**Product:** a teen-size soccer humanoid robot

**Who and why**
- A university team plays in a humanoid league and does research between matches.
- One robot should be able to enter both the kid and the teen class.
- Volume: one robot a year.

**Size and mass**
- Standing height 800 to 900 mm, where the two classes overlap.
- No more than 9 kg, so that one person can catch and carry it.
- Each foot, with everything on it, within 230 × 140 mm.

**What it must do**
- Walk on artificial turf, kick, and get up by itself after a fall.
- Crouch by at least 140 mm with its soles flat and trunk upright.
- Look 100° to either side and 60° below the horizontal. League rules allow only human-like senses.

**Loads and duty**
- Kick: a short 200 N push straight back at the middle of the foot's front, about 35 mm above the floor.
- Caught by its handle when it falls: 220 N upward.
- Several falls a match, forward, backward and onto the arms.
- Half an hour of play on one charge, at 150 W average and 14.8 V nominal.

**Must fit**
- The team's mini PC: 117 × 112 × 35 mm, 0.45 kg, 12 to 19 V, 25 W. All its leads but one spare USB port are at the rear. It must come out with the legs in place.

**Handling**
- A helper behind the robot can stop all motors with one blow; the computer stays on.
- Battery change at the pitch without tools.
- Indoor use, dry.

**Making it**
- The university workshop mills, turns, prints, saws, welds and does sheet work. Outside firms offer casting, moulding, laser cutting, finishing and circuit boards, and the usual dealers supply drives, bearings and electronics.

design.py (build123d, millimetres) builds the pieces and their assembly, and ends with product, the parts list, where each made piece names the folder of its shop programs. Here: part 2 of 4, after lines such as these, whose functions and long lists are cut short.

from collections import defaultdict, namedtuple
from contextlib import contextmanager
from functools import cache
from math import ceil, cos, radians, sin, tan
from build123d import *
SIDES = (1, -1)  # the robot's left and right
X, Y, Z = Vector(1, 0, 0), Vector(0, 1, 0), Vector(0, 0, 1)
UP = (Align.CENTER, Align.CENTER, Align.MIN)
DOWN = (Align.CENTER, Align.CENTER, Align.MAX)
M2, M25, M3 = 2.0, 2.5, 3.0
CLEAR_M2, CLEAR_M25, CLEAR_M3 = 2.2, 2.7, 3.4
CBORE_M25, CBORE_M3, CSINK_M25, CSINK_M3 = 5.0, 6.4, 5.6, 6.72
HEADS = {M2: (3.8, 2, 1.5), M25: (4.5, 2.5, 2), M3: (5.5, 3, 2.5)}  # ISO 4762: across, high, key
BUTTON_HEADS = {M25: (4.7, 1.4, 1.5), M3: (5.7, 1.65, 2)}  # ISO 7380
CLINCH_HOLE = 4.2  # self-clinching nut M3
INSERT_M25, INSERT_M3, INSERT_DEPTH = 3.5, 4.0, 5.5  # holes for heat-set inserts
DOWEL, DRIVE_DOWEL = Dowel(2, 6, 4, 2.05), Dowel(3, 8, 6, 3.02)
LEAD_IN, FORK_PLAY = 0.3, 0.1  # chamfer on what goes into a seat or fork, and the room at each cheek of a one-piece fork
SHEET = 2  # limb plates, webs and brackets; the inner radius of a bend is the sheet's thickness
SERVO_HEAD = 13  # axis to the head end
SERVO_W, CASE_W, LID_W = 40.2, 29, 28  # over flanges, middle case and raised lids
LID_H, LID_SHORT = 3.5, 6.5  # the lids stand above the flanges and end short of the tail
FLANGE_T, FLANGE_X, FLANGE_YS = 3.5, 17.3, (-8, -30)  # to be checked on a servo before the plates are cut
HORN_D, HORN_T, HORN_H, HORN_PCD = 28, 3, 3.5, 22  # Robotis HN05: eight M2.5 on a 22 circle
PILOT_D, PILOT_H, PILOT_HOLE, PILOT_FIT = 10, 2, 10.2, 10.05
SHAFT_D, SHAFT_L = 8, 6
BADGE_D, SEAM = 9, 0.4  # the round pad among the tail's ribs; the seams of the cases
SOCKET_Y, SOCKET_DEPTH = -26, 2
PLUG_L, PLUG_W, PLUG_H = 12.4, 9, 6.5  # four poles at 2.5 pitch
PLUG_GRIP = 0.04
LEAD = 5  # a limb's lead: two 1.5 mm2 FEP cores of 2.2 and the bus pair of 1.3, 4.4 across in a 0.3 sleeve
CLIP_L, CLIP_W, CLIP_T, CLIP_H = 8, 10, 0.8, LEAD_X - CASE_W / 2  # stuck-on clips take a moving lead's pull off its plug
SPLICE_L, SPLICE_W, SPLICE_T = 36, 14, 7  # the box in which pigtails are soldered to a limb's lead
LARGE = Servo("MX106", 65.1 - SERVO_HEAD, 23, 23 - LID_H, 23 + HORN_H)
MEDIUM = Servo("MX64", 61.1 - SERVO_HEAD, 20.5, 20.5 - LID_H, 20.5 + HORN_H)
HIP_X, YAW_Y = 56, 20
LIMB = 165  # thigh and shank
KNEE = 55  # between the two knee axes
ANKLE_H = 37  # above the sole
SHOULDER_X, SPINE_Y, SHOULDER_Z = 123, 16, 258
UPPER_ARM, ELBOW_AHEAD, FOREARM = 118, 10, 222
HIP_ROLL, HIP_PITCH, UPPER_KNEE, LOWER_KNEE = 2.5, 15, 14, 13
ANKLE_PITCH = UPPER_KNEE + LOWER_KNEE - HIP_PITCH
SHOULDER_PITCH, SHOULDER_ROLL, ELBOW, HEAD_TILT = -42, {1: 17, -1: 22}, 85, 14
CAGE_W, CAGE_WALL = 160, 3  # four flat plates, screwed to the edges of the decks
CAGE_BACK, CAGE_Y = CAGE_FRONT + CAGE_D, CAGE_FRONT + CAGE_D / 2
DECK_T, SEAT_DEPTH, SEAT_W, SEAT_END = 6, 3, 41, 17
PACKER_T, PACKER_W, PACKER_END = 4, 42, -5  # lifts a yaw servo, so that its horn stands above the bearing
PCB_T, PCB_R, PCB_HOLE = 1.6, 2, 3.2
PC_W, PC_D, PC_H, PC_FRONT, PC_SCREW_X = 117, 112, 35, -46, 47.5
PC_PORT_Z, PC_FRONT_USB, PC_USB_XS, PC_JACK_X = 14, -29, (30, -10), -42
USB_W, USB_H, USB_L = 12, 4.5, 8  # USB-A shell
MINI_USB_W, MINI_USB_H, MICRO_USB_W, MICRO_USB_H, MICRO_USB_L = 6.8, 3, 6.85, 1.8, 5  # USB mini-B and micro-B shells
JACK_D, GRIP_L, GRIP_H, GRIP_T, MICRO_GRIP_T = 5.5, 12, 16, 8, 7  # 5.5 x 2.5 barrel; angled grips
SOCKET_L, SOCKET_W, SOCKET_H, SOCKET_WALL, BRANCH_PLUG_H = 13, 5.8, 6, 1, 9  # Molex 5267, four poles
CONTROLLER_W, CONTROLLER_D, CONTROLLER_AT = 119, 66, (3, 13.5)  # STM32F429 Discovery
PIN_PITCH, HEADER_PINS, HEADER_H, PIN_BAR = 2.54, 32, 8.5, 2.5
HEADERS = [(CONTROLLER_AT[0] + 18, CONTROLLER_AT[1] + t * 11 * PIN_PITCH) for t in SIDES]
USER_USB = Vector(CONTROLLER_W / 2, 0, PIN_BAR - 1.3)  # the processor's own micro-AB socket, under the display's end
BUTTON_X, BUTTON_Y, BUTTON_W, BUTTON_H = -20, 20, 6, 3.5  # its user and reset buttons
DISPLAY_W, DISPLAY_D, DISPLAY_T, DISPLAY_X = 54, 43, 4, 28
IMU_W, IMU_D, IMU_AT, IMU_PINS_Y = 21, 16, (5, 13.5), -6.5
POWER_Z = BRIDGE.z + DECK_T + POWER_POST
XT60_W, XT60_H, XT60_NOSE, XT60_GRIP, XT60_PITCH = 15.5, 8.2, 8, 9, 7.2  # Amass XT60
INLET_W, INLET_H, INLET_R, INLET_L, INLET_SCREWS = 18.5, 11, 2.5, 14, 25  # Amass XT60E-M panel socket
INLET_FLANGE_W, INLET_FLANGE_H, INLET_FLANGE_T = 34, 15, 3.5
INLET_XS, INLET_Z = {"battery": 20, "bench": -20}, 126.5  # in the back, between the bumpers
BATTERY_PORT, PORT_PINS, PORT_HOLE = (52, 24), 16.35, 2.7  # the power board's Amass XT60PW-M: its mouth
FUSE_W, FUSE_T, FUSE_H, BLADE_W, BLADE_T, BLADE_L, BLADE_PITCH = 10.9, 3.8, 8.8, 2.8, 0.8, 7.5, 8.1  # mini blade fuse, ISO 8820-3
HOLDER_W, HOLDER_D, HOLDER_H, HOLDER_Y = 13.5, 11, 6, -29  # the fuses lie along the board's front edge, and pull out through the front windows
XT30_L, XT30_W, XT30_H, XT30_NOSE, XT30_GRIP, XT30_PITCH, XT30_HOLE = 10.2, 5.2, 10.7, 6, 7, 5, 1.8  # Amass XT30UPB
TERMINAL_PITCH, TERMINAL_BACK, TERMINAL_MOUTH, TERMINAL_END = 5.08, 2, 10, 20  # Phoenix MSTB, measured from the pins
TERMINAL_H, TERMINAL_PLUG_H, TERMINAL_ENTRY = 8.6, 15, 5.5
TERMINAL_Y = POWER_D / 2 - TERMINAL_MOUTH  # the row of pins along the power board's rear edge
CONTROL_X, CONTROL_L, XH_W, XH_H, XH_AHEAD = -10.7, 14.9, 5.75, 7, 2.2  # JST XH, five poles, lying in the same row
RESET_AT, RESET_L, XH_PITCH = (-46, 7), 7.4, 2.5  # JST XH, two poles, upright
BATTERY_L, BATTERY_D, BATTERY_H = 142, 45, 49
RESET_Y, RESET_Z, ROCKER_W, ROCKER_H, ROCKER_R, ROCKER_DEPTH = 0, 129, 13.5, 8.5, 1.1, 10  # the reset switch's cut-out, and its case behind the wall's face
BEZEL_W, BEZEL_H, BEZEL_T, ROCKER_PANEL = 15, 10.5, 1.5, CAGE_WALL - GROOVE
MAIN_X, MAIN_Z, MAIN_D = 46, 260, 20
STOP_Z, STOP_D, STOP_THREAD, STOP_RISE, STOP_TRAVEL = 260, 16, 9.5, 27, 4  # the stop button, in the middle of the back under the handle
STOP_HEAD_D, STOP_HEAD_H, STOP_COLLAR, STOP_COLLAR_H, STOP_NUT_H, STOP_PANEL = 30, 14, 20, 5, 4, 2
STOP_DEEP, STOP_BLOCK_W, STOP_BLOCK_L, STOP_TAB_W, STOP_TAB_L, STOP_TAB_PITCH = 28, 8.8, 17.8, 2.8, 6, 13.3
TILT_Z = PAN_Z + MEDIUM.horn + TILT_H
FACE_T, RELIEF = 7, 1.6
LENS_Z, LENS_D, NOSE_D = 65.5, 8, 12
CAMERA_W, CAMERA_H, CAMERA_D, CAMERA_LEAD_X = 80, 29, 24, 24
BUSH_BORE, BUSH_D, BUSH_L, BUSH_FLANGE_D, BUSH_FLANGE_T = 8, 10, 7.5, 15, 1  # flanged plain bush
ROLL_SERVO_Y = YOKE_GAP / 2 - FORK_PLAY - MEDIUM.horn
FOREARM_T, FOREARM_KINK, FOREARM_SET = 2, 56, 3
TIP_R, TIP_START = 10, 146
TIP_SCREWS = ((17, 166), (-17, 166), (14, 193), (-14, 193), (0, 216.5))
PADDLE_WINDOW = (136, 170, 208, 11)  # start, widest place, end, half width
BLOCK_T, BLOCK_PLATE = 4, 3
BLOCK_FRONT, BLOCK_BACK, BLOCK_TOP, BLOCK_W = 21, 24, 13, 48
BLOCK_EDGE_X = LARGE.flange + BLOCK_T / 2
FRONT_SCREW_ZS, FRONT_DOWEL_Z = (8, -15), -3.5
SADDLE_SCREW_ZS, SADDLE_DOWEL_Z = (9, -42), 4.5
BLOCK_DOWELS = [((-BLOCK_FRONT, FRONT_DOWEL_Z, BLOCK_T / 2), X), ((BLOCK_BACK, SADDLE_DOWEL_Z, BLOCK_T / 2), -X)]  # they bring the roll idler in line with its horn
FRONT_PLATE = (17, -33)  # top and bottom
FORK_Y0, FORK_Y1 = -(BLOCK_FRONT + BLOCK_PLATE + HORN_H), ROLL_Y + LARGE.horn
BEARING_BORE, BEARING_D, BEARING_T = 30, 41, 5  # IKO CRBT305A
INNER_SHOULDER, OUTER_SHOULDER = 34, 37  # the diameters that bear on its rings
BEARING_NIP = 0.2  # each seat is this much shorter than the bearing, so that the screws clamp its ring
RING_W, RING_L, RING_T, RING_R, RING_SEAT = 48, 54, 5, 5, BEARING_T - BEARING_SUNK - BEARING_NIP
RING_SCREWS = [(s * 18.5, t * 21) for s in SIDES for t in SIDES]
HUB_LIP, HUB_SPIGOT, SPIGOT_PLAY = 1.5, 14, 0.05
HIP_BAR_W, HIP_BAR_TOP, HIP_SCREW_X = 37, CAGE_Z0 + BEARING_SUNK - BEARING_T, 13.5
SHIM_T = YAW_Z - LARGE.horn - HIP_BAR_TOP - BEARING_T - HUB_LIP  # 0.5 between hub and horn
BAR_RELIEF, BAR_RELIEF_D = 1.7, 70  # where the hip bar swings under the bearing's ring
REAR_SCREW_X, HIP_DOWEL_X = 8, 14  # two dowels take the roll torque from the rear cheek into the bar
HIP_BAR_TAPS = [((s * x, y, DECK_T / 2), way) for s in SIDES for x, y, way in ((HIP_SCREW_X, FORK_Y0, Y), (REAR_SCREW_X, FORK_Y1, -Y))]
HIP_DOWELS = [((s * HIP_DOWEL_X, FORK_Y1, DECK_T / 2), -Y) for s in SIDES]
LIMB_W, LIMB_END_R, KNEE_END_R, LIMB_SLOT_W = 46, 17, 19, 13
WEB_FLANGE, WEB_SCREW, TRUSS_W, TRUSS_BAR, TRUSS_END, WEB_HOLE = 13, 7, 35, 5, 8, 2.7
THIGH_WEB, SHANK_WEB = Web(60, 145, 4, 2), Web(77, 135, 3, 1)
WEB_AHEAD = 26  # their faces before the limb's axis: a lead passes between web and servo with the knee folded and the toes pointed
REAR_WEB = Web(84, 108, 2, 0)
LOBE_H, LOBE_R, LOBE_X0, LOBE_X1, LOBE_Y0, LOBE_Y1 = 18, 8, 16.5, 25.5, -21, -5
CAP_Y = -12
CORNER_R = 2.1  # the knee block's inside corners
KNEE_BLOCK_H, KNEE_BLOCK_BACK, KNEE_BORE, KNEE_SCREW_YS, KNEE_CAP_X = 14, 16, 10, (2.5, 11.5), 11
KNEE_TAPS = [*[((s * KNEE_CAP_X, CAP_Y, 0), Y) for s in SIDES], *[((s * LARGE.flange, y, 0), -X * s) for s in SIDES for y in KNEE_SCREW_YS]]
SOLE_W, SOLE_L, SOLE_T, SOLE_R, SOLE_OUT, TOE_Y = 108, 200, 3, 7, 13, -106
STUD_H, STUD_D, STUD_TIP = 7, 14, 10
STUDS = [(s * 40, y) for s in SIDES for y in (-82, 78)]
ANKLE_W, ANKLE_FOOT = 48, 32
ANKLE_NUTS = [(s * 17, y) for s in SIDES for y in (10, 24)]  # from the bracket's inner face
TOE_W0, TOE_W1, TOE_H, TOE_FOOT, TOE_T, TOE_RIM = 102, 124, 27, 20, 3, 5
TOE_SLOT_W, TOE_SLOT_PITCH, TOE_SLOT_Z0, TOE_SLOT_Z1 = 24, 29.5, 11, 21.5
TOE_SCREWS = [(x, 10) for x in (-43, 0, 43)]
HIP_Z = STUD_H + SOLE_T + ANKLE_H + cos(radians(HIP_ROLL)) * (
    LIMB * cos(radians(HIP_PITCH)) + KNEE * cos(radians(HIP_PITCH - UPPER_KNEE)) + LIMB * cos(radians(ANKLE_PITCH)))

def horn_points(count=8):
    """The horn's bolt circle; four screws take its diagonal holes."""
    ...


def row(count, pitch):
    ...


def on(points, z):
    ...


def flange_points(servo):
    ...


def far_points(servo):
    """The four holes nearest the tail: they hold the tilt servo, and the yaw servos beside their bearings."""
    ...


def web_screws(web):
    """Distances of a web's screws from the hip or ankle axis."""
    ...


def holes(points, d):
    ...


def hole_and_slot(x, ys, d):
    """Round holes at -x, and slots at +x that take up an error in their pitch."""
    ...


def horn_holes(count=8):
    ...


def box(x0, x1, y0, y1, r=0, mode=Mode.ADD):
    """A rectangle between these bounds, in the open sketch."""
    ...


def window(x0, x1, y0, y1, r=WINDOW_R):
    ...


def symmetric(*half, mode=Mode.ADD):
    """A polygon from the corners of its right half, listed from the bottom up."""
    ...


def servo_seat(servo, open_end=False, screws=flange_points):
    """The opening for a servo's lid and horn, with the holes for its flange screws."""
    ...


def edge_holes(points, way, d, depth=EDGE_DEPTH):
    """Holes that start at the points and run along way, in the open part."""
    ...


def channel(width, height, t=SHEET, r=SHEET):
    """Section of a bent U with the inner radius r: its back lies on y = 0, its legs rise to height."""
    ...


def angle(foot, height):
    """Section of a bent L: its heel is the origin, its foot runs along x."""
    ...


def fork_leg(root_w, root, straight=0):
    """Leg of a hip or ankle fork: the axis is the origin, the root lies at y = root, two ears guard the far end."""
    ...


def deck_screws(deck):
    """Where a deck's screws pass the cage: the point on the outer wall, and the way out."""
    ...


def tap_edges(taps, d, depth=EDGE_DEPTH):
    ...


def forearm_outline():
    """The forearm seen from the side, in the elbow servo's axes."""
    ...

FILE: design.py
def forearm_lean():
    """Turns the flat beyond the kink inward, about the plate's inner face."""
    return Pos(0, -FOREARM_KINK, 0) * Rot(FOREARM_SET, 0, 0) * Pos(0, FOREARM_KINK, 0)


def forearm_blank():
    start, widest, end, half = PADDLE_WINDOW
    with BuildSketch() as eye:
        with BuildLine():
            for s in SIDES:
                ThreePointArc((0, -start), (s * half, -widest), (0, -end))
        make_face()
        fillet(eye.vertices(), 3)
    with BuildSketch() as blank:
        add(forearm_outline())
        add([servo_seat(MEDIUM, open_end=True), eye.sketch], mode=Mode.SUBTRACT)
        holes([(x, -s) for x, s in TIP_SCREWS], CLEAR_M25)
    return blank.face()


@cache
def make_forearm_plate():
    """Lies on the elbow servo's flange and leans in toward the tip."""
    root, paddle = (forearm_blank().split(Plane.XZ.offset(FOREARM_KINK), keep) for keep in (Keep.BOTTOM, Keep.TOP))
    with BuildPart() as plate:
        extrude(root, FOREARM_T, dir=Z)
        add(forearm_lean() * Solid.extrude(paddle, Z * FOREARM_T))
        revolve(plate.faces().filter_by(Plane.XZ).filter_by(lambda f: abs(f.center().Y + FOREARM_KINK) < 0.001)[0], Axis((0, -FOREARM_KINK, 0), X), FOREARM_SET)
    return plate.part


def tip_faces():
    """The two faces of the arm tip as its plates see them, in the first one's axes; z points out of the tip."""
    near = Pos(0, 0, MEDIUM.flange) * forearm_lean()
    return Location(), near.inverse() * Rot(0, 180, 0) * near


@cache
def make_arm_tip():
    """A wedge between the forearm plates, with heat-set inserts from both sides."""
    near, far = tip_faces()
    with BuildPart() as tip:
        with BuildSketch():
            add(forearm_outline())
            window(-50, 50, -TIP_START, 0, 0)
        extrude(amount=2 * MEDIUM.flange, dir=-Z)
        split(bisect_by=Plane(far), keep=Keep.BOTTOM)
        for face in (near, far):
            edge_holes([(face * Pos(x, -s)).position for x, s in TIP_SCREWS], -Plane(face).z_dir, INSERT_M25, INSERT_DEPTH)
    return tip.part


# ======== Legs

@cache
def make_yaw_ring():
    """Clamps a yaw bearing's outer ring up against the pelvis deck, and stays clear of the deck itself."""
    with BuildPart() as ring:
        with BuildSketch():
            RectangleRounded(RING_W, RING_L, RING_R)
            holes([(0, 0)], OUTER_SHOULDER)
        extrude(amount=RING_T)
        edge_holes([(0, 0, RING_T)], -Z, BEARING_D, RING_SEAT)
        chamfer(ring.edges().group_by(Axis.Z)[-1].sort_by(SortBy.LENGTH)[-1], LEAD_IN)
        with Locations(*[Plane((x, y, 0), z_dir=-Z).location for x, y in RING_SCREWS]):
            CounterSinkHole(CLEAR_M3 / 2, CSINK_M3 / 2, counter_sink_angle=90)
    return ring.part


@cache
def make_yaw_hub():
    """The horn screws clamp the bearing's inner ring between its lip and the hip bar, which lies on z = 0; its shoulder stays clear of the bar."""
    with BuildPart() as hub:
        with Locations((0, 0, BEARING_NIP)):
            Cylinder(BEARING_BORE / 2, BEARING_T - BEARING_NIP, align=UP)
            Cylinder((HUB_SPIGOT - SPIGOT_PLAY) / 2, PILOT_H + BEARING_NIP, align=DOWN)
        chamfer(hub.edges().group_by(Axis.Z)[0] + hub.edges().group_by(Axis.Z)[2].sort_by(SortBy.RADIUS)[-1:], LEAD_IN)
        with Locations((0, 0, BEARING_T)):
            Cylinder(INNER_SHOULDER / 2, HUB_LIP, align=UP)
        edge_holes([(0, 0, BEARING_T + HUB_LIP)], -Z, PILOT_FIT)
        edge_holes(on(horn_points(), BEARING_T + HUB_LIP), -Z, CLEAR_M25)
    return hub.part


@cache
def make_horn_shim():
    """Fills the gap between hub and horn, so that the servo's own bearing takes no thrust.
    The gap is measured with the bearing clamped and the servo on its packer, and the shim cut from the nearest sheet, 0.2 to 0.8."""
    with BuildPart() as shim:
        with BuildSketch():
            Circle(HORN_D / 2)
            horn_holes()
        extrude(amount=SHIM_T)
    return shim.part


@cache
def make_yaw_packer():
    """A U under the far end of a yaw servo's flange, in the servo's axes."""
    with BuildPart() as packer:
        with BuildSketch():
            box(-PACKER_W / 2, PACKER_W / 2, -LARGE.tail - 0.7, PACKER_END, 2)
            add(servo_seat(LARGE, open_end=True, screws=far_points), mode=Mode.SUBTRACT)
        extrude(amount=PACKER_T)
    return packer.part


@cache
def make_hip_bar():
    """Hangs on the yaw hub; its round boss bears on the inner ring."""
    with BuildPart() as bar:
        with BuildSketch():
            box(-HIP_BAR_W / 2, HIP_BAR_W / 2, FORK_Y0, FORK_Y1, 1)
            holes([(0, YAW_Y)], HUB_SPIGOT)
            holes([(x, y + YAW_Y) for x, y in horn_points()], CLEAR_M25)
        extrude(amount=DECK_T)
        with BuildSketch(Plane.XY.offset(DECK_T)):
            with Locations((0, YAW_Y)):
                Circle(BAR_RELIEF_D / 2)
                Circle(INNER_SHOULDER / 2, mode=Mode.SUBTRACT)
        extrude(amount=-BAR_RELIEF, mode=Mode.SUBTRACT)
        tap_edges(HIP_BAR_TAPS, M25)
        tap_edges(HIP_DOWELS, DRIVE_DOWEL.d, DRIVE_DOWEL.sunk)
    return bar.part


@cache
def make_hip_cheek():
    """The front one, on the roll idler."""
    with BuildPart() as cheek:
        with BuildSketch():
            add(fork_leg(HIP_BAR_W, HIP_BAR_TOP + 0.5))
            holes([(s * HIP_SCREW_X, HIP_BAR_TOP - DECK_T / 2) for s in SIDES], CLEAR_M25)
        extrude(amount=SHEET)
    return cheek.part


@cache
def make_rear_cheek():
    """On the roll horn: the drive's 10 N m put 360 N on each dowel, across the slot."""
    with BuildPart() as cheek:
        with BuildSketch():
            add(fork_leg(HIP_BAR_W, HIP_BAR_TOP + 0.5, straight=DECK_T))
            holes([(s * REAR_SCREW_X, HIP_BAR_TOP - DECK_T / 2) for s in SIDES], CLEAR_M25)
            hole_and_slot(HIP_DOWEL_X, [HIP_BAR_TOP - DECK_T / 2], DRIVE_DOWEL.slip)
        extrude(amount=SHEET)
    return cheek.part


@cache
def make_block_side():
    """Lies on a pitch servo's flange; x points backward. The rear edge is cut away for the saddle's screw heads."""
    with BuildPart() as side:
        with BuildSketch() as outline:
            Polygon((-BLOCK_FRONT, BLOCK_TOP), (-BLOCK_FRONT, -38), (-14, -LARGE.tail - 1), (17, -LARGE.tail - 1), (BLOCK_BACK, -47), (BLOCK_BACK, -38),
                    (BLOCK_FRONT, -35), (BLOCK_FRONT, -1), (BLOCK_BACK, 2), (BLOCK_BACK, BLOCK_TOP), align=None)
            fillet(outline.vertices(), 2.2)
            add(servo_seat(LARGE, open_end=True), mode=Mode.SUBTRACT)
        extrude(amount=BLOCK_T)
        edge_holes([(-BLOCK_FRONT, z, BLOCK_T / 2) for z in FRONT_SCREW_ZS], X, M2, BLOCK_FRONT)
        edge_holes([(BLOCK_BACK, z, BLOCK_T / 2) for z in SADDLE_SCREW_ZS], -X, M2, BLOCK_BACK)
        tap_edges(BLOCK_DOWELS, DOWEL.d, DOWEL.sunk)
    return side.part


@cache
def make_block_front():
    """Carries the roll idler; the pitch servo's plug is reached through its notch."""
    top, bottom = FRONT_PLATE
    with BuildPart() as front:
        with BuildSketch():
            box(-BLOCK_W / 2, BLOCK_W / 2, bottom, top, 2)
            window(-8, 8, bottom - 10, -17)
            hole_and_slot(BLOCK_EDGE_X, FRONT_SCREW_ZS, CLEAR_M2)
            hole_and_slot(BLOCK_EDGE_X, [FRONT_DOWEL_Z], DOWEL.slip)
            holes([(0, 0)], M3)
        extrude(amount=BLOCK_PLATE)
    return front.part


@cache
def make_saddle():
    """Lies on a roll servo's rear flange, and on the rear edges of the block's sides; its round holes go on the same side as the front plate's."""
    with BuildPart() as saddle:
        with BuildSketch() as outline:
            symmetric((16, -LARGE.tail - 1), (BLOCK_W / 2, -46), (BLOCK_W / 2, BLOCK_TOP))
            fillet(outline.vertices(), 2)
            add(servo_seat(LARGE, open_end=True), mode=Mode.SUBTRACT)
            hole_and_slot(BLOCK_EDGE_X, SADDLE_SCREW_ZS, CLEAR_M2)
            hole_and_slot(BLOCK_EDGE_X, [SADDLE_DOWEL_Z], DOWEL.slip)
        extrude(amount=BLOCK_PLATE)
    return saddle.part


def limb_points(web):
    """The web screws in a thigh or shank plate."""
    return [(x, -s) for x, w in ((WEB_SCREW - WEB_AHEAD, web), (LIMB_W / 2 - WEB_SCREW, REAR_WEB)) for s in web_screws(w)]


def limb_plate(web):
    """Side plate of thigh or shank: the hip or ankle axis is the origin, the knee lies at -y, x points backward."""
    with BuildPart() as plate:
        with BuildSketch() as outline:
            symmetric((KNEE_END_R - 2.5, -LIMB - KNEE_END_R), (LIMB_W / 2, -THIGH_WEB.end - 5), (LIMB_W / 2, -55), (LIMB_END_R - 1.5, LIMB_END_R))
            fillet(outline.vertices().group_by(Axis.Y)[-1], LIMB_END_R - 0.5)
            fillet(outline.vertices().group_by(Axis.Y)[0], KNEE_END_R)
            fillet(outline.vertices().filter_by_position(Axis.Y, -THIGH_WEB.end - 6, -54), 40)
            with Locations((0, -52), (0, 52 - LIMB)):
                SlotOverall(52, LIMB_SLOT_W, rotation=90, mode=Mode.SUBTRACT)
            with Locations((0, 0), (0, -LIMB)):
                horn_holes()
            holes(limb_points(web), CLEAR_M2)
        extrude(amount=SHEET)
    return plate.part


@cache
def make_thigh_plate():
    return limb_plate(THIGH_WEB)


@cache
def make_shank_plate():
    return limb_plate(SHANK_WEB)


def leg_web(web):
    """A trussed U between two limb plates: its back lies on z = 0, its length runs along -y."""
    y0, y1 = TRUSS_END - web.end, -web.start - TRUSS_END
    with BuildSketch() as truss:
        if web.cells:
            box(-TRUSS_W / 2, TRUSS_W / 2, y0, y1)
            pitch = (y1 - y0) / web.cells
            with Locations(*[(0, y0 + pitch * (k + 0.5)) for k in range(web.cells)]):
                for s in SIDES:
                    Rectangle(2 * TRUSS_W, TRUSS_BAR, rotation=Vector(TRUSS_W, s * pitch).get_signed_angle(X), mode=Mode.SUBTRACT)
        else:
            symmetric((0, y0 - 3), (TRUSS_W / 2, (y0 + y1) / 2), (0, y1 + 3))
        fillet(truss.vertices(), 1.2)
        if web is THIGH_WEB:
            with Locations((0, y0 - TRUSS_END / 2), (0, y1 + TRUSS_END / 2)):
                Circle(WEB_HOLE / 2)
    with BuildPart() as part:
        with BuildSketch(Plane.XZ.offset(web.start)):
            add(channel(2 * LARGE.horn, WEB_FLANGE))
        extrude(amount=web.end - web.start)
        extrude(truss.sketch, SHEET, dir=Z, mode=Mode.SUBTRACT)
        edge_holes([(-LARGE.horn, -s, WEB_SCREW) for s in web_screws(web)], X, M2, 2 * LARGE.horn)
    return part.part


@cache
def make_thigh_web():
    return leg_web(THIGH_WEB)


@cache
def make_shank_web():
    return leg_web(SHANK_WEB)


@cache
def make_rear_web():
    return leg_web(REAR_WEB)


@cache
def make_knee_plate():
    """Holds both knee servos side by side; x points backward from their axes."""
    half = KNEE / 2 + SERVO_W / 2 + 0.9
    with BuildPart() as plate:
        with BuildSketch() as outline:
            Polygon((-2.5, -half), (38, -half), (LARGE.tail + 1.4, 6 - half), (LARGE.tail + 1.4, half - 6), (38, half), (-2.5, half), align=None)
            fillet(outline.vertices(), 2)
            with Locations(*[Location((0, t * KNEE / 2), 90) for t in SIDES]):
                add(servo_seat(LARGE, open_end=True), mode=Mode.SUBTRACT)
            holes([(y, 0) for y in KNEE_SCREW_YS], CLEAR_M25)
            window(20, 46, -5.5, 5.5)
        extrude(amount=SHEET)
    return plate.part


def knee_outline():
    """The knee block from above, with a cutter's radius in its inside corners."""
    with BuildSketch() as outline:
        symmetric((LOBE_X0, CAP_Y), (LOBE_X0, LOBE_Y0), (LOBE_X1, LOBE_Y0), (LOBE_X1, LOBE_Y1), (LARGE.flange, LOBE_Y1), (LARGE.flange, KNEE_BLOCK_BACK))
        fillet(outline.vertices().filter_by(lambda v: abs(v.X) < LOBE_X1 - 1 and LOBE_Y0 < v.Y < 0), CORNER_R)
    return outline.sketch


@cache
def make_knee_block():
    """Spaces the knee plates; its two lobes meet the ground when the robot kneels."""
    with BuildPart() as block:
        with BuildSketch(Plane.YZ.offset(LOBE_X0)) as lobe:
            box(LOBE_Y0, LOBE_Y1, -LOBE_H / 2, LOBE_H / 2)
            fillet(lobe.vertices().group_by(Axis.X)[0], LOBE_R)
        extrude(amount=LOBE_X1 - LOBE_X0)
        mirror(about=Plane.YZ)
        with BuildSketch():
            add(knee_outline())
            window(-LOBE_X1, LOBE_X1, LOBE_Y0, CAP_Y - CORNER_R, 0)
        extrude(amount=KNEE_BLOCK_H / 2, both=True)
        edge_holes([(0, CAP_Y, 0)], Y, KNEE_BORE, KNEE_BLOCK_BACK - CAP_Y)
        tap_edges(KNEE_TAPS, M25)
    return block.part


@cache
def make_knee_cap():
    with BuildPart() as cap:
        with BuildSketch():
            RectangleRounded(2 * (LOBE_X0 - CORNER_R), KNEE - CASE_W - 2, 2)
            holes([(0, 0)], KNEE_BORE)
            holes([(s * KNEE_CAP_X, 0) for s in SIDES], CLEAR_M25)
        extrude(amount=SHEET)
    return cap.part


@cache
def make_ankle_bracket():
    """An L on the sole: its inner face is y = 0, its foot runs along +y under the ankle block."""
    with BuildPart() as bracket:
        with BuildSketch(Plane.YZ):
            with Locations((-SHEET, 0)):
                add(angle(ANKLE_FOOT + SHEET, ANKLE_H + 20))
        extrude(amount=ANKLE_W / 2, both=True)
        with BuildSketch(Plane.XZ):
            with Locations(Location((0, ANKLE_H), 180)):
                add(fork_leg(ANKLE_W, ANKLE_H, straight=8))
        extrude(amount=2 * ANKLE_FOOT, both=True, mode=Mode.INTERSECT)
        edge_holes([(x, y, 0) for x, y in ANKLE_NUTS], Z, CLINCH_HOLE, SHEET)
    return bracket.part


def sole_screws():
    """The screws that go up through a left sole, into its ankle brackets and toe bar."""
    return [*[(x, FORK_Y0 + y) for x, y in ANKLE_NUTS], *[(x, FORK_Y1 - y) for x, y in ANKLE_NUTS], *[(SOLE_OUT + x, TOE_Y + y) for x, y in TOE_SCREWS]]


@cache
def make_sole():
    """The left sole, with the ankle over the origin; turned over, it is the right one."""
    with BuildPart() as sole:
        with BuildSketch():
            box(SOLE_OUT - SOLE_W / 2, SOLE_OUT + SOLE_W / 2, TOE_Y, TOE_Y + SOLE_L, SOLE_R)
            holes(sole_screws() + [(SOLE_OUT + x, y) for x, y in STUDS], CLEAR_M3)
        extrude(amount=SOLE_T / 2, both=True)
    return sole.part


@cache
def make_toe_bar():
    """The kicking plate, an angle: its front is y = 0."""
    root = TOE_T + 2
    with BuildSketch() as slots:
        with Locations((0, (TOE_SLOT_Z0 + TOE_SLOT_Z1) / 2)):
            with GridLocations(TOE_SLOT_PITCH, 0, 4, 1):
                Rectangle(TOE_SLOT_W, TOE_SLOT_Z1 - TOE_SLOT_Z0)
        symmetric((TOE_W0 / 2 - TOE_RIM, root), (TOE_W1 / 2 - TOE_RIM, TOE_H), mode=Mode.INTERSECT)
        fillet(slots.vertices(), 1.7)
    with BuildPart() as bar:
        with BuildSketch(Plane.XZ) as outline:
            symmetric((TOE_W0 / 2, 0), (TOE_W0 / 2, root), (TOE_W1 / 2, TOE_H))
            fillet(outline.vertices().group_by(Axis.Y)[-1], 2)
            fillet(outline.vertices().filter_by_position(Axis.Y, root - 1, root + 1), 4)
            add(slots.sketch, mode=Mode.SUBTRACT)
        extrude(amount=-TOE_FOOT)
        with BuildSketch(Plane.YZ):
            box(TOE_T, TOE_FOOT, TOE_T, TOE_H)
        extrude(amount=TOE_W1 / 2, both=True, mode=Mode.SUBTRACT)
        edge_holes(on(TOE_SCREWS, 0), Z, M3, TOE_T)
    return bar.part


@cache
def make_stud():
    """Stands on its broad face."""
    with BuildPart() as stud:
        Cone(STUD_D / 2, STUD_TIP / 2, STUD_H, align=UP)
        fillet(stud.edges().group_by(Axis.Z)[-1], 1.5)
        edge_holes([(0, 0, 0)], Z, INSERT_M3, INSERT_DEPTH)
    return stud.part


# ======== Bought parts

def servo_case(servo):
    with BuildPart() as case:
        with BuildSketch() as middle:
            box(-CASE_W / 2, CASE_W / 2, -servo.tail, SERVO_HEAD)
            fillet(middle.vertices().group_by(Axis.Y)[-1], 5)
        extrude(amount=servo.flange, both=True)
        for t in SIDES:
            with BuildSketch(Plane.XY.offset(t * servo.flange)):
                symmetric((CASE_W / 2, -39), (SERVO_W / 2, -34), (SERVO_W / 2, -3.5), (CASE_W / 2, 4))
            extrude(amount=FLANGE_T, dir=-Z * t)
            with BuildSketch(Plane.XY.offset(t * servo.flange)) as lid:
                box(-LID_W / 2, LID_W / 2, LID_SHORT - servo.tail, SERVO_HEAD)
                fillet(lid.vertices().group_by(Axis.Y)[0], 2.5)
                window(-LID_W, LID_W, 0, LID_W, 0)
                Circle(LID_W / 2)
                window(-LID_W, LID_W, SERVO_HEAD, LID_W, 0)
            extrude(amount=LID_H, dir=Z * t)
            edge_holes([(x, y, t * servo.flange) for x, y in flange_points(servo)], -Z * t, M25, 6)
            with Locations((t * CASE_W / 2, SOCKET_Y, 0)):
                Box(2 * SOCKET_DEPTH, PLUG_L - PLUG_GRIP, PLUG_W - PLUG_GRIP, mode=Mode.SUBTRACT)
        with Locations(*[(0, -servo.tail, 4.2 * k) for k in range(-2, 3)]):  # cooling ribs
            Box(CASE_W, 3, 1.8, mode=Mode.SUBTRACT)
        with BuildSketch(Plane.XZ.offset(servo.tail)):
            Circle(BADGE_D / 2)
            Rectangle(BADGE_D / 3, 2 * servo.flange)
        extrude(amount=-1.5)
        with BuildSketch(*[Plane.XY.offset(t * (servo.flange - FLANGE_T - SEAM / 2)) for t in SIDES]):  # seams of the three-part case
            box(-CASE_W / 2, CASE_W / 2, -servo.tail, SERVO_HEAD)
            window(SEAM - CASE_W / 2, CASE_W / 2 - SEAM, -2 * servo.tail, SERVO_HEAD - SEAM, 5 - SEAM)
        extrude(amount=SEAM / 2, both=True, mode=Mode.SUBTRACT)
        edge_holes([(0, 0, servo.face)], -Z, SHAFT_D + 0.06, SHAFT_L + 0.2)
        edge_holes([(0, 0, -servo.face)], Z, M3, 6)
    return case.part


@cache
def make_mx106_case():
    return servo_case(LARGE)


@cache
def make_mx64_case():
    return servo_case(MEDIUM)


@cache
def make_horn():
    """Output shaft with its horn; the horn's face is z = 0."""
    with BuildPart() as horn:
        Cylinder(HORN_D / 2, HORN_T, align=DOWN)
        Cylinder(SHAFT_D / 2, HORN_H + SHAFT_L, align=DOWN)
        Cylinder(PILOT_D / 2, PILOT_H, align=UP)
        chamfer(horn.edges().group_by(Axis.Z)[-1], 0.4)
        with BuildSketch(Plane.XY.offset(PILOT_H)):  # the centre screw in its recess
            Circle(3.2)
            Circle(2.7, mode=Mode.SUBTRACT)
            RegularPolygon(1.25, 6, major_radius=False)
        extrude(amount=-1.5, mode=Mode.SUBTRACT)
        edge_holes([(x, y, 0) for x, y in horn_points()], -Z, M25, HORN_T)
    return horn.part


@cache
def make_idler_disc():
    with BuildPart() as disc:
        with BuildSketch():
            Circle(HORN_D / 2)
            holes([(0, 0)], PILOT_D + 0.06)
            holes(horn_points(), M25)
        extrude(amount=-HORN_T)
        chamfer(disc.edges().group_by(Axis.Z)[-1].sort_by(SortBy.RADIUS)[-1], LEAD_IN)
        edge_holes([(0, 0, 0)], -Z, PILOT_D + 3.06, 1.05)
    return disc.part


@cache
def make_idler_hub():
    """The idler's bearing and cap, which its centre screw clamps to the case."""
    with BuildPart() as hub:
        Cylinder(PILOT_D / 2, HORN_H, align=DOWN)
        with Locations((0, 0, -0.1)):
            Cylinder(PILOT_D / 2 + 1.5, 0.9, align=DOWN)
        edge_holes([(0, 0, 0)], -Z, 3.2)
        edge_holes([(0, 0, 0)], -Z, 6.2, 1.8)
    return hub.part


def bearing_ring(bore, d):
    with BuildPart() as ring:
        Cylinder(d / 2, BEARING_T, align=UP)
        Hole(bore / 2)
        chamfer(ring.edges().filter_by(GeomType.CIRCLE), 0.2)
    return ring.part


@cache
def make_inner_ring():
    return bearing_ring(BEARING_BORE, (BEARING_BORE + BEARING_D) / 2 - 0.06)


@cache
def make_outer_ring():
    return bearing_ring((BEARING_BORE + BEARING_D) / 2, BEARING_D)

@cache
def make_bush():
    """Its flange seats on z = 0."""
    with BuildPart() as bush:
        Cylinder(BUSH_D / 2, BUSH_L - BUSH_FLANGE_T, align=DOWN)
        Cylinder(BUSH_FLANGE_D / 2, BUSH_FLANGE_T, align=UP)
        Hole(BUSH_BORE / 2)
        chamfer(bush.edges().group_by(Axis.Z)[0], LEAD_IN)
    return bush.part


def plug(length, width, height):
    """A crimp housing, keyed by one cut corner."""
    with BuildPart() as housing:
        with BuildSketch() as section:
            Rectangle(length, width)
            chamfer(section.vertices().sort_by(Axis((0, 0, 0), (1, 1, 0)))[-1], 0.8)
        extrude(amount=height)
    return housing.part


@cache
def make_servo_plug():
    return plug(PLUG_L, PLUG_W, PLUG_H)


@cache
def make_branch_plug():
    return plug(SOCKET_L - 2 * SOCKET_WALL, SOCKET_W - 2 * SOCKET_WALL, BRANCH_PLUG_H)


@cache
def make_xh_plug(length):
    return plug(length - 2 * SOCKET_WALL, XH_W - 2 * SOCKET_WALL, BRANCH_PLUG_H)


@cache
def make_lead_clip():
    """The lead runs along y, and snaps in from above."""
    with BuildPart() as clip:
        with BuildSketch(Plane.XZ):
            box(-CLIP_W / 2, CLIP_W / 2, 0, CLIP_T)
            with Locations((0, CLIP_H)):
                Circle(LEAD / 2 + CLIP_T)
                Circle(LEAD / 2, mode=Mode.SUBTRACT)
            window(-LEAD / 4, LEAD / 4, CLIP_H, 2 * CLIP_H, 0)
        extrude(amount=CLIP_L / 2, both=True)
    return clip.part


@cache
def make_splice_box():
    """Sticks on with its floor, z = 0; it lies along y, and its lid clamps the leads."""
    with BuildPart() as splice:
        with BuildSketch():
            RectangleRounded(SPLICE_W, SPLICE_L, 1)
        extrude(amount=SPLICE_T)
        chamfer(splice.edges().group_by(Axis.Z)[-1], 0.5)
    return splice.part


def shroud(length, width, height):
    with BuildPart() as socket:
        Box(length, width, height, align=UP)
        with Locations((0, 0, SOCKET_WALL)):
            add(plug(length - 2 * SOCKET_WALL - PLUG_GRIP, width - 2 * SOCKET_WALL - PLUG_GRIP, height), mode=Mode.SUBTRACT)
    return socket.part


@cache
def make_bus_socket():
    return shroud(SOCKET_L, SOCKET_W, SOCKET_H)


@cache
def make_xh_socket(length):
    return shroud(length, XH_W, XH_H)


def xt_section(width, height, inset=0):
    """Two cut corners mark the minus pole, at -x."""
    with BuildSketch() as section:
        Rectangle(width - 2 * inset, height - 2 * inset)
        chamfer(section.vertices().group_by(Axis.X)[0], height / 4 - inset / 2)
    return section.sketch


def xt_plug(width, height, nose, grip):
    """Its socket's mouth is z = 0."""
    with BuildPart() as xt:
        extrude(xt_section(width, height), grip)
        extrude(xt_section(width, height, SOCKET_WALL), -nose)
    return xt.part


@cache
def make_xt60_plug():
    return xt_plug(XT60_W, XT60_H, XT60_NOSE, XT60_GRIP)


@cache
def make_xt30_plug():
    return xt_plug(XT30_L, XT30_W, XT30_NOSE, XT30_GRIP)


@cache
def make_xt60_socket():
    """Its mouth is z = 0, flush with the wall; its flange, with two captive nuts, lies behind the wall."""
    with BuildPart() as socket:
        with BuildSketch():
            RectangleRounded(INLET_W, INLET_H, INLET_R)
        extrude(amount=-INLET_L)
        with BuildSketch(Plane.XY.offset(-CAGE_WALL)):
            RectangleRounded(INLET_FLANGE_W, INLET_FLANGE_H, 4)
            holes([(t * INLET_SCREWS / 2, 0) for t in SIDES], M25)
        extrude(amount=-INLET_FLANGE_T)
        extrude(xt_section(XT60_W, XT60_H, SOCKET_WALL + PLUG_GRIP / 2), -XT60_NOSE, mode=Mode.SUBTRACT)
    return socket.part


@cache
def make_xt60_header():
    """Lies on a board; its mouth is z = 0."""
    with BuildPart() as header:
        extrude(xt_section(XT60_W, XT60_H), -INLET_L)
        extrude(xt_section(XT60_W, XT60_H, SOCKET_WALL + PLUG_GRIP / 2), -XT60_NOSE, mode=Mode.SUBTRACT)
    return header.part


@cache
def make_fuse_holder():
    """Lies on a board; its mouth is z = 0."""
    with BuildPart() as holder:
        Box(HOLDER_W, HOLDER_H, HOLDER_D, align=DOWN)
        with GridLocations(BLADE_PITCH, 0, 2, 1):
            Box(BLADE_W + 0.4, BLADE_T - PLUG_GRIP, BLADE_L + 0.5, align=DOWN, mode=Mode.SUBTRACT)
    return holder.part


@cache
def make_fuse():
    """Its body stands on z = 0, and is drawn out by the ledge of its head."""
    with BuildPart() as fuse:
        Box(FUSE_W, FUSE_T - 1, FUSE_H, align=UP)
        with Locations((0, 0, FUSE_H)):
            Box(FUSE_W, FUSE_T, 2, align=DOWN)
            with GridLocations(BLADE_PITCH, 0, 2, 1):  # test points
                Box(1.4, 1.2, 1, align=DOWN, mode=Mode.SUBTRACT)
        with GridLocations(BLADE_PITCH, 0, 2, 1):
            Box(BLADE_W, BLADE_T, BLADE_L, align=DOWN)
    return fuse.part


@cache
def make_xt30_socket():
    with BuildPart() as socket:
        extrude(xt_section(XT30_L, XT30_W), XT30_H)
        with BuildSketch(Plane.XY.offset(XT30_H)):
            add(xt_section(XT30_L, XT30_W, SOCKET_WALL + PLUG_GRIP / 2))
        extrude(amount=-XT30_NOSE, mode=Mode.SUBTRACT)
    return socket.part


@cache
def make_terminal_header(poles):
    """Its pins lie on the x axis, its mouth faces +y."""
    half = poles * TERMINAL_PITCH / 2
    with BuildPart() as header:
        with BuildSketch():
            box(-half - SOCKET_WALL, half + SOCKET_WALL, -TERMINAL_BACK, TERMINAL_MOUTH)
        extrude(amount=TERMINAL_H)
        with BuildSketch(Plane.XY.offset(SOCKET_WALL)):
            box(PLUG_GRIP / 2 - half, half - PLUG_GRIP / 2, TERMINAL_BACK, TERMINAL_MOUTH)
        extrude(amount=TERMINAL_H - 2 * SOCKET_WALL - PLUG_GRIP, mode=Mode.SUBTRACT)
    return header.part


@cache
def make_terminal_plug(poles):
    """Screw clamps, in its header's axes."""
    half, xs = poles * TERMINAL_PITCH / 2, row(poles, TERMINAL_PITCH)
    with BuildPart() as block:
        with BuildSketch(Plane.YZ) as section:
            box(TERMINAL_MOUTH, TERMINAL_END, 0.3, TERMINAL_PLUG_H)
            chamfer(section.vertices().group_by(Axis.Y)[-1], 1.5)
            box(TERMINAL_BACK, TERMINAL_MOUTH, SOCKET_WALL, TERMINAL_H - SOCKET_WALL)
        extrude(amount=half, both=True)
        edge_holes([(x, (TERMINAL_MOUTH + TERMINAL_END) / 2, TERMINAL_PLUG_H) for x in xs], -Z, 3.8, 3)
        edge_holes([(x, TERMINAL_END, TERMINAL_ENTRY) for x in xs], -Y, 3.2, 2)
    return block.part


@cache
def make_header_socket():
    with BuildPart() as socket:
        Box(HEADER_PINS * PIN_PITCH, 2 * PIN_PITCH, HEADER_H, align=UP)
        with Locations(*[(0, t * PIN_PITCH / 2, HEADER_H) for t in SIDES]):
            Box((HEADER_PINS - 0.75) * PIN_PITCH, 0.64 - PLUG_GRIP, 6, align=DOWN, mode=Mode.SUBTRACT)
    return socket.part


@cache
def make_controller():
    """Development board with its two pin strips and processor; the strips stand on z = 0. The PC's lead goes to the processor's own USB.
    The debugger's mini-B at the other end is for flashing only, and its serial bridges are open, as the servo bus has that port."""
    with BuildPart() as board:
        with Locations((0, 0, PIN_BAR)):
            Box(CONTROLLER_W, CONTROLLER_D, PCB_T, align=UP)
        with Locations(*[(x - CONTROLLER_AT[0], y - CONTROLLER_AT[1]) for x, y in HEADERS]):
            Box(HEADER_PINS * PIN_PITCH, 2 * PIN_PITCH, PIN_BAR, align=UP)
            with Locations(*[(0, t * PIN_PITCH / 2) for t in SIDES]):
                Box((HEADER_PINS - 0.75) * PIN_PITCH, 0.64, 5.8, align=DOWN)
            with Locations((0, 0, PIN_BAR + PCB_T)), GridLocations(PIN_PITCH, PIN_PITCH, HEADER_PINS, 2):  # the pins' upper ends
                Box(0.64, 0.64, 2.5, align=UP)
        with Locations((DISPLAY_X, 0, PIN_BAR)):
            Box(20, 20, 1.5, align=DOWN)
        with Locations((4.5 - CONTROLLER_W / 2, 0, PIN_BAR + PCB_T)):
            Box(9, 8, 4, align=UP)
        with Locations((3 - CONTROLLER_W / 2, 0, PIN_BAR + PCB_T + 2)):
            Box(6, MINI_USB_W - PLUG_GRIP, MINI_USB_H - PLUG_GRIP, mode=Mode.SUBTRACT)
        with Locations(USER_USB):
            Box(MICRO_USB_L + 0.6, MICRO_USB_W + 0.8, 2 * (PIN_BAR - USER_USB.Z), align=(Align.MAX, Align.CENTER, Align.CENTER))
            Box(2 * MICRO_USB_L, MICRO_USB_W - PLUG_GRIP, MICRO_USB_H - PLUG_GRIP, mode=Mode.SUBTRACT)
        with Locations((0, 0, PIN_BAR + PCB_T)):
            with Locations(*[(BUTTON_X, t * BUTTON_Y) for t in SIDES]):
                Box(BUTTON_W, BUTTON_W, BUTTON_H, align=UP)
            with Locations((-41, 0)):  # the debugger's chip, jumpers and lamp
                Box(7, 7, 1.4, align=UP)
            with Locations((-38, -19)), GridLocations(2 * PIN_PITCH + 0.4, 0, 2, 1):
                Box(2 * PIN_PITCH, PIN_PITCH, 6, align=UP)
            with Locations((-50, -25)):
                Box(3.2, 2.8, 1.8, align=UP)
    return board.part


@cache
def make_button_cap():
    with BuildPart() as cap:
        Cylinder(BUTTON_W / 2 + 1, BUTTON_H, align=UP)
        fillet(cap.edges().group_by(Axis.Z)[-1], 0.6)
    return cap.part


@cache
def make_display():
    with BuildPart() as display:
        Box(DISPLAY_W, DISPLAY_D, DISPLAY_T, align=UP)
    return display.part


@cache
def make_imu():
    with BuildPart() as imu:
        with Locations((0, IMU_PINS_Y)):
            Box(8 * PIN_PITCH, PIN_PITCH, PIN_BAR, align=UP)
        with Locations((0, 0, PIN_BAR)):
            Box(IMU_W, IMU_D, PCB_T, align=UP)
            Box(3, 3, PCB_T + 1, align=UP)
    return imu.part


@cache
def make_pc():
    with BuildPart() as pc:
        with BuildSketch():
            RectangleRounded(PC_W, PC_D, 9)
        extrude(amount=PC_H)
        chamfer(pc.edges().group_by(Axis.Z)[-1], 2)
        with Locations((PC_FRONT_USB, -PC_D / 2, PC_PORT_Z), *[(x, PC_D / 2, PC_PORT_Z) for x in PC_USB_XS]):
            Box(USB_W - PLUG_GRIP, 2 * USB_L, USB_H - PLUG_GRIP, mode=Mode.SUBTRACT)
        with Locations((PC_FRONT_USB, USB_L / 2 - PC_D / 2, PC_PORT_Z + 0.8)):  # the free socket's tongue
            Box(USB_W - 1, USB_L, 1.8)
        with BuildSketch(Plane.XY.offset(PC_H - 4)):  # the lid's seam
            Rectangle(PC_W, PC_D)
            RectangleRounded(PC_W - 2 * SEAM, PC_D - 2 * SEAM, 9 - SEAM, mode=Mode.SUBTRACT)
        extrude(amount=SEAM, mode=Mode.SUBTRACT)
        edge_holes([(PC_JACK_X, PC_D / 2, PC_PORT_Z)], -Y, JACK_D - PLUG_GRIP, USB_L)
        with Locations(*[(s * PC_W / 2, 6 * k, PC_H / 2) for s in SIDES for k in range(-4, 5)]):  # air slots
            Box(4, 2.5, 18, mode=Mode.SUBTRACT)
        edge_holes([(s * PC_SCREW_X, 0, 0) for s in SIDES], Z, M3, 6)
    return pc.part


@cache
def make_usb_plug():
    with BuildPart() as usb:
        Box(USB_W, USB_H, USB_L, align=DOWN)
        Box(GRIP_H, GRIP_T, GRIP_L, align=UP)
    return usb.part


@cache
def make_micro_usb_plug():
    with BuildPart() as usb:
        Box(MICRO_USB_W, MICRO_USB_H, MICRO_USB_L, align=DOWN)
        Box(10, MICRO_GRIP_T, GRIP_L, align=UP)
    return usb.part


@cache
def make_dc_plug():
    with BuildPart() as jack:
        Cylinder(JACK_D / 2, USB_L, align=DOWN)
        Cylinder(5, GRIP_L, align=UP)
    return jack.part


@cache
def make_camera():
    """Its front lies on z = 0."""
    with BuildPart() as camera:
        with BuildSketch():
            RectangleRounded(CAMERA_W, CAMERA_H, 9)
        extrude(amount=-CAMERA_D)
        Cylinder(LENS_D / 2, FACE_T - 1, align=UP)
    return camera.part


@cache
def make_lens():
    with BuildPart() as lens:
        with BuildSketch(Plane.XZ):
            with BuildLine():
                Polyline((0, 1.8), (0, 0), (LENS_D / 2 - 0.3, 0))
                TangentArc((0, 1.8), (LENS_D / 2 - 0.3, 0), tangent=(1, 0))
            make_face()
        revolve(axis=Axis.Z)
    return lens.part


@cache
def make_battery():
    with BuildPart() as battery:
        Box(BATTERY_L, BATTERY_D, BATTERY_H, align=UP)
        fillet(battery.edges().filter_by(Axis.X), 2)
    return battery.part


@cache
def make_reset_switch():
    """Small rocker switch, whose two barbs catch behind the wall; its bezel seats on z = 0."""
    with BuildPart() as switch:
        Box(BEZEL_W, BEZEL_H, BEZEL_T, align=UP)
        with BuildSketch():
            RectangleRounded(ROCKER_W, ROCKER_H, ROCKER_R)
        extrude(amount=-ROCKER_DEPTH)
        with BuildSketch(Plane.XZ):
            Polygon((ROCKER_W / 2 - 1, -ROCKER_PANEL), (ROCKER_W / 2 + 0.55, -ROCKER_PANEL), (ROCKER_W / 2 - 1, 1 - ROCKER_DEPTH), align=None)
            mirror(about=Plane.YZ)
        extrude(amount=2, both=True)
        with Locations((0, 0, BEZEL_T)):
            Box(ROCKER_W - 2, ROCKER_H - 2, 3, align=DOWN, mode=Mode.SUBTRACT)
        with Locations(*[(t * 2.5, 0, -ROCKER_DEPTH) for t in SIDES]):
            Box(0.6, 3.7, 5, align=DOWN)
    return switch.part


@cache
def make_reset_rocker():
    half = ROCKER_W / 2 - 1.1
    with BuildPart() as rocker:
        with BuildSketch(Plane.XZ):
            Polygon((-half, BEZEL_T - 3), (half, BEZEL_T - 3), (half, BEZEL_T + 0.5), (0, BEZEL_T + 0.7), (-half, BEZEL_T + 2.7), align=None)
        extrude(amount=ROCKER_H / 2 - 1.1, both=True)
    return rocker.part


@cache
def make_main_switch():
    """Round rocker switch, whose two barbs catch behind the wall."""
    with BuildPart() as switch:
        Cylinder(11.5, 2, align=UP)
        Cylinder(MAIN_D / 2, 15, align=DOWN)
        with BuildSketch(Plane.XZ):
            Polygon((9, -CAGE_WALL), (MAIN_D / 2 + 0.6, -CAGE_WALL), (9, -12), align=None)
            mirror(about=Plane.YZ)
        extrude(amount=2, both=True)
        edge_holes([(0, 0, 2)], -Z, 17, 4)
        with Locations(*[(0, t * 3.5, -15) for t in SIDES]):
            Box(4.8, 0.8, 7, align=DOWN)
    return switch.part


@cache
def make_main_rocker():
    with BuildPart() as rocker:
        Cylinder(8.4, 8, align=UP)
        split(bisect_by=Plane((0, 0, 6), z_dir=(0, sin(radians(12)), cos(radians(12)))), keep=Keep.BOTTOM)
    return rocker.part


@cache
def make_stop_body():
    """Emergency stop button for a 16 mm hole; its collar seats on z = 0."""
    with BuildPart() as body:
        Cylinder(STOP_COLLAR / 2, STOP_COLLAR_H, align=UP)
        fillet(body.edges().group_by(Axis.Z)[-1], 1.2)
        Cylinder(STOP_D / 2, STOP_THREAD, align=DOWN)
        edge_holes([(0, 0, STOP_COLLAR_H)], -Z, STOP_D - 2.6, STOP_TRAVEL + 1)
    return body.part


@cache
def make_stop_head():
    with BuildPart() as head:
        with Locations((0, 0, STOP_RISE)):
            Cylinder(STOP_HEAD_D / 2, STOP_HEAD_H, align=DOWN)
        fillet(head.edges().group_by(Axis.Z)[-1], STOP_HEAD_H / 2)
        fillet(head.edges().group_by(Axis.Z)[0], 1.5)
        with Locations((0, 0, STOP_COLLAR_H - 0.8)):
            Cylinder((STOP_D - 2.7) / 2, STOP_RISE - STOP_HEAD_H, align=UP)
    return head.part


@cache
def make_stop_nut():
    """Drawn behind the data sheet's panel; a thicker wall sets it further back."""
    with BuildPart() as nut:
        with BuildSketch(Plane.XY.offset(-STOP_PANEL)):
            Circle(STOP_COLLAR / 2)
            Circle(STOP_D / 2, mode=Mode.SUBTRACT)
            with PolarLocations(STOP_COLLAR / 2, 12):
                Circle(1, mode=Mode.SUBTRACT)
        extrude(amount=-STOP_NUT_H)
    return nut.part


@cache
def make_stop_contacts():
    """Clips on the body's end."""
    with BuildPart() as contacts:
        with BuildSketch(Plane.XY.offset(-STOP_THREAD)):
            RectangleRounded(STOP_COLLAR, STOP_COLLAR, 2)
        extrude(amount=-6)
        with Locations((0, 0, -STOP_DEEP)):
            with GridLocations(0, STOP_BLOCK_W, 1, 2):
                Box(STOP_BLOCK_L, STOP_BLOCK_W - 0.3, STOP_DEEP - STOP_THREAD, align=UP)
            with GridLocations(STOP_TAB_PITCH, STOP_BLOCK_W, 2, 2):
                Box(0.5, STOP_TAB_W, STOP_TAB_L, align=DOWN)
    return contacts.part


@cache
def make_screw(d, length, button=False):
    """ISO 4762 cap screw or ISO 7380 button head."""
    head_d, head_h, key = (BUTTON_HEADS if button else HEADS)[d]
    with BuildPart() as screw:
        Cylinder(d / 2, length, align=DOWN)
        if button:
            Cone(head_d / 2, 0.8 * key, head_h, align=UP)
        else:
            Cylinder(head_d / 2, head_h, align=UP)
        with BuildSketch(Plane.XY.offset(head_h)):
            RegularPolygon(key / 2, 6, major_radius=False)
        extrude(amount=-0.55 * head_h, mode=Mode.SUBTRACT)
    return screw.part


@cache
def make_sunk_screw(d, length):
    """ISO 10642; the top of its head is z = 0."""
    head_d, key = {M25: CSINK_M25, M3: CSINK_M3}[d], BUTTON_HEADS[d][2]
    with BuildPart() as screw:
        Cylinder(d / 2, length, align=DOWN)
        Cone(d / 2, head_d / 2, (head_d - d) / 2, align=DOWN)
        with BuildSketch():
            RegularPolygon(key / 2, 6, major_radius=False)
        extrude(amount=-1.1, mode=Mode.SUBTRACT)
    return screw.part


@cache
def make_thumb_screw(length):
    """DIN 464 M3."""
    with BuildPart() as screw:
        with Locations((0, 0, 5)):
            Cylinder(6, 2.5, align=UP)
            with PolarLocations(6, 34):
                Box(0.6, 0.6, 2.5, rotation=(0, 0, 45), align=UP, mode=Mode.SUBTRACT)
        Cylinder(3, 5, align=UP)
        Cylinder(M3 / 2, length, align=DOWN)
    return screw.part


@cache
def make_dowel(size):
    with BuildPart() as dowel:
        Cylinder(size.d / 2, size.length, align=UP)
        chamfer(dowel.edges().filter_by(GeomType.CIRCLE), size.d / 10)
    return dowel.part


@cache
def make_clinch_nut():
    with BuildPart() as nut:
        Cylinder(3.15, 1.5, align=UP)
        Cylinder(CLINCH_HOLE / 2, 0.9, align=DOWN)
        Hole(M3 / 2)
    return nut.part


@cache
def make_sleeve(d, bore, length):
    with BuildPart() as sleeve:
        Cylinder(d / 2, length, align=UP)
        Hole(bore / 2)
    return sleeve.part


@cache
def make_insert(d):
    with BuildPart() as insert:
        Cylinder((d + 1) / 2, 4, align=DOWN)
        Hole(d / 2)
    return insert.part


@cache
def make_standoff(length):
    with BuildPart() as post:
        Cylinder(3.245, length, align=UP)
        chamfer(post.edges().filter_by(GeomType.CIRCLE), 0.44)
        with BuildSketch():
            RegularPolygon(2.75, 6, major_radius=False, rotation=30)
        extrude(amount=length, mode=Mode.INTERSECT)
        Cylinder(1.175, 0.75, align=DOWN)
        with Locations((0, 0, -0.75)):
            Cylinder(M3 / 2, 5.25, align=DOWN)
        chamfer(post.edges().group_by(Axis.Z)[0], 0.3)
        edge_holes([(0, 0, length)], -Z, M3, 6)
    return post.part


# ======== Where the links stand

def facing(way, top=None):
    """Turns a piece so that its z points along way, and its y along top."""
    return Plane((0, 0, 0), x_dir=None if top is None else Vector(top).cross(Vector(way)), z_dir=way).location


TORSO = Pos(0, 0, HIP_Z)
NECK = TORSO * Pos(0, SPINE_Y, TILT_Z)
HEAD = NECK * Rot(HEAD_TILT, 0, 0)
SAGITTAL = Plane.YZ.location  # a side plate's x points backward, its y up
OVER = Rot(0, 180, 0)
XT60_REAR = facing(Y, -Z)  # every XT60 opens to the rear, with its minus pole at -x
INLETS = {name: Pos(x, CAGE_BACK, INLET_Z) * XT60_REAR for name, x in INLET_XS.items()}
BOARD_TOP = POWER_Z + PCB_T
PORT = Pos(*BATTERY_PORT, BOARD_TOP + XT60_H / 2) * XT60_REAR
CONTROL = Pos(CONTROL_X, TERMINAL_Y + XH_AHEAD, BOARD_TOP + XH_W / 2) * facing(Y, Z)
RESET = Pos(*RESET_AT, BOARD_TOP) * Rot(0, 0, 90)
frames = {"torso": TORSO, "neck": NECK, "head": HEAD}
HAND = {1: "left", -1: "right"}
for s, hand in HAND.items():
    frames[f"{hand} shoulder"] = TORSO * Pos(s * SHOULDER_X, SPINE_Y, SHOULDER_Z) * Rot(-SHOULDER_PITCH, 0, 0)
    frames[f"{hand} spring hub"] = frames[f"{hand} shoulder"]
    frames[f"{hand} upper arm"] = frames[f"{hand} shoulder"] * Pos(0, ROLL_SERVO_Y, 0) * Rot(0, -s * SHOULDER_ROLL[s], 0)
    frames[f"{hand} forearm"] = frames[f"{hand} upper arm"] * Pos(0, -ELBOW_AHEAD, -UPPER_ARM) * Rot(-ELBOW, 0, 0)
    frames[f"{hand} hip fork"] = TORSO * Pos(s * HIP_X, 0, 0)
    frames[f"{hand} hip block"] = frames[f"{hand} hip fork"] * Rot(0, -s * HIP_ROLL, 0)
    frames[f"{hand} thigh"] = frames[f"{hand} hip block"] * Rot(-HIP_PITCH, 0, 0)
    frames[f"{hand} knee"] = frames[f"{hand} thigh"] * Pos(0, 0, -LIMB) * Rot(UPPER_KNEE, 0, 0) * Pos(0, 0, -KNEE / 2)
    # Shank and ankle block are a thigh and a hip block turned over, with the ankle as their origin
    frames[f"{hand} shank"] = frames[f"{hand} knee"] * Pos(0, 0, -KNEE / 2) * Rot(LOWER_KNEE, 0, 0) * Pos(0, 0, -LIMB) * OVER
    frames[f"{hand} ankle block"] = frames[f"{hand} shank"] * Rot(ANKLE_PITCH, 0, 0)
    frames[f"{hand} foot"] = frames[f"{hand} ankle block"] * OVER * Rot(0, s * HIP_ROLL, 0)


def point(frame, *xyz):
    return [round(v, 3) for v in (frame * Pos(*xyz)).position]


def direction(frame, way):
    return [round(v, 6) for v in (frame * Pos(way)).position - frame.position]


# ======== Putting it together; each call places copies and adds their step to the order

places, bodies = defaultdict(list), {name: [] for name in frames}
joins, joints, stops, drives, order = [], [], [], [], [[]]
sockets = {}  # what is plugged later: the piece of its plug, the plug's place, and the socket
LARGE_DRIVE = {"rated": 2.0, "peak": 10.0, "speed": 330}  # 225:1 at 14.8 V; a fifth of stall for good
MEDIUM_DRIVE = {"rated": 1.5, "peak": 7.3, "speed": 468}  # 200:1


def copy(piece, body, place):
    places[piece].append(place)
    bodies[body].append(f"{piece}-{len(places[piece])}")
    return bodies[body][-1]


def step(names, frame, way=Z, travel=30):
    order[-1].append({"put": names, "from": direction(frame, way), "travel": travel})


def fit(piece, body, place, way=Z, travel=30):
    """One copy, brought in from way in its own axes."""
    name = copy(piece, body, place)
    step([name], place, way, travel)
    return name


def fasten(piece, body, frame, points, way, travel=20):
    """Screws, nuts or inserts, seated at the points and brought in from way."""
    names = [copy(piece, body, frame * Pos(*p) * facing(way)) for p in points]
    step(names, frame, way, travel)
    return names


def join(names, other, how):
    joins.extend([name, other, how] for name in names)


@contextmanager
def aside(name, frame, way, travel):
    """What is put together inside is built on the bench, then brought in as one."""
    order.append([])
    yield
    steps = order.pop()
    order[-1].append({"group": name, "steps": steps})
    step(["@" + name], frame, way, travel)


def idler(face, fixed, moving):
    """An idler set, with its disc's face on this place."""
    step([copy("Idler hub", fixed, face), copy("Idler disc", moving, face)], face)
    fasten("Button screw M3x6", fixed, face, [(0, 0, -1.8)], Z)


def drive(joint, servo, place, fixed, moving, axis, span, drawn=0, case_moves=False, plugs=SIDES, clip=None, fork=None, way=-Z):
    """A servo with its plugs, lead clip (side, place along and across) and the idler for a fork, brought in from way, and the joint that it drives.
    span counts from the straight pose, drawn is the angle here."""
    case_body, horn_body = (moving, fixed) if case_moves else (fixed, moving)
    axle = Plane(place).z_dir
    link = Plane(frames[horn_body])  # the horn's holes are clocked to the link that it carries
    turned = Pos(place.position) * facing(axle, link.y_dir if abs(axle.dot(link.z_dir)) > 0.9 else link.z_dir)
    case, horn = copy(f"{servo.name} case", case_body, place), copy(f"{servo.name} horn", horn_body, turned * Pos(0, 0, servo.horn))
    with aside(f"{joint} servo", place, way, 25):
        step([case, horn], place)
        for t in plugs:
            join([fit("Servo plug", case_body, place * Pos(t * (CASE_W / 2 - SOCKET_DEPTH), SOCKET_Y, 0) * facing(X * t, Z))], case, "press")
        if clip:
            join([fit("Lead clip", case_body, place * Pos(clip[0] * CASE_W / 2, *clip[1:]) * facing(X * clip[0], Y), Z, 5)], case, "glue")
        if fork:
            idler(turned * OVER * Pos(0, 0, servo.horn), case_body, fork)
    joints.append({"name": joint, "type": "hinge", "on": fixed, "moves": moving, "at": point(place, 0, 0, 0), "axis": direction(frames[moving], axis),
                   "range": [span[0] - drawn, span[1] - drawn]})
    drives.append({"joint": joint, "by": [horn, case] if case_moves else [case, horn], **(LARGE_DRIVE if servo is LARGE else MEDIUM_DRIVE)})
    return case


def horn_screws(body, face, under_head=SHEET, count=8):
    fasten("Screw M2.5x5" if under_head < HORN_T else "Screw M2.5x6", body, face, on(horn_points(count), under_head), Z)


def wall_screws(ways, *decks):
    for way in ways:
        fasten("Button screw M3x8", "torso", TORSO, [p for deck in decks for p, out in deck_screws(deck) if out == way], way)


def press_dowels(body, piece, place, seats, name="Dowel", size=DOWEL):
    for mouth, way in seats:
        join(fasten(name, body, place, [Vector(mouth) + way * size.sunk], -way, 10), piece, "press")


def outlet(board, place):
    """An XT30 socket with its plug, its minus pole to the rear."""
    seat = place * Rot(0, 0, -90)
    join([socket := fit("XT30 socket", "torso", seat)], board, "solder")
    join([fit("XT30 plug", "torso", seat * Pos(0, 0, XT30_H), Z, 10)], socket, "press")


def solder(name, piece, board, place, plug, floor=0):
    """A socket on the power board, for a plug that seats floor above its origin."""
    socket = copy(piece, "torso", TORSO * place)
    step([socket], TORSO)
    join([socket], board, "solder")
    sockets[name] = plug, TORSO * place * Pos(0, 0, floor), socket


def plug_in(name, way=Z):
    piece, place, socket = sockets.pop(name)
    join([fit(piece, "torso", place, way, 10)], socket, "press")


def splice(body, place, *cases):
    name = fit("Splice box", body, place, Z, 10)
    for case in cases:
        join([name], case, "glue")
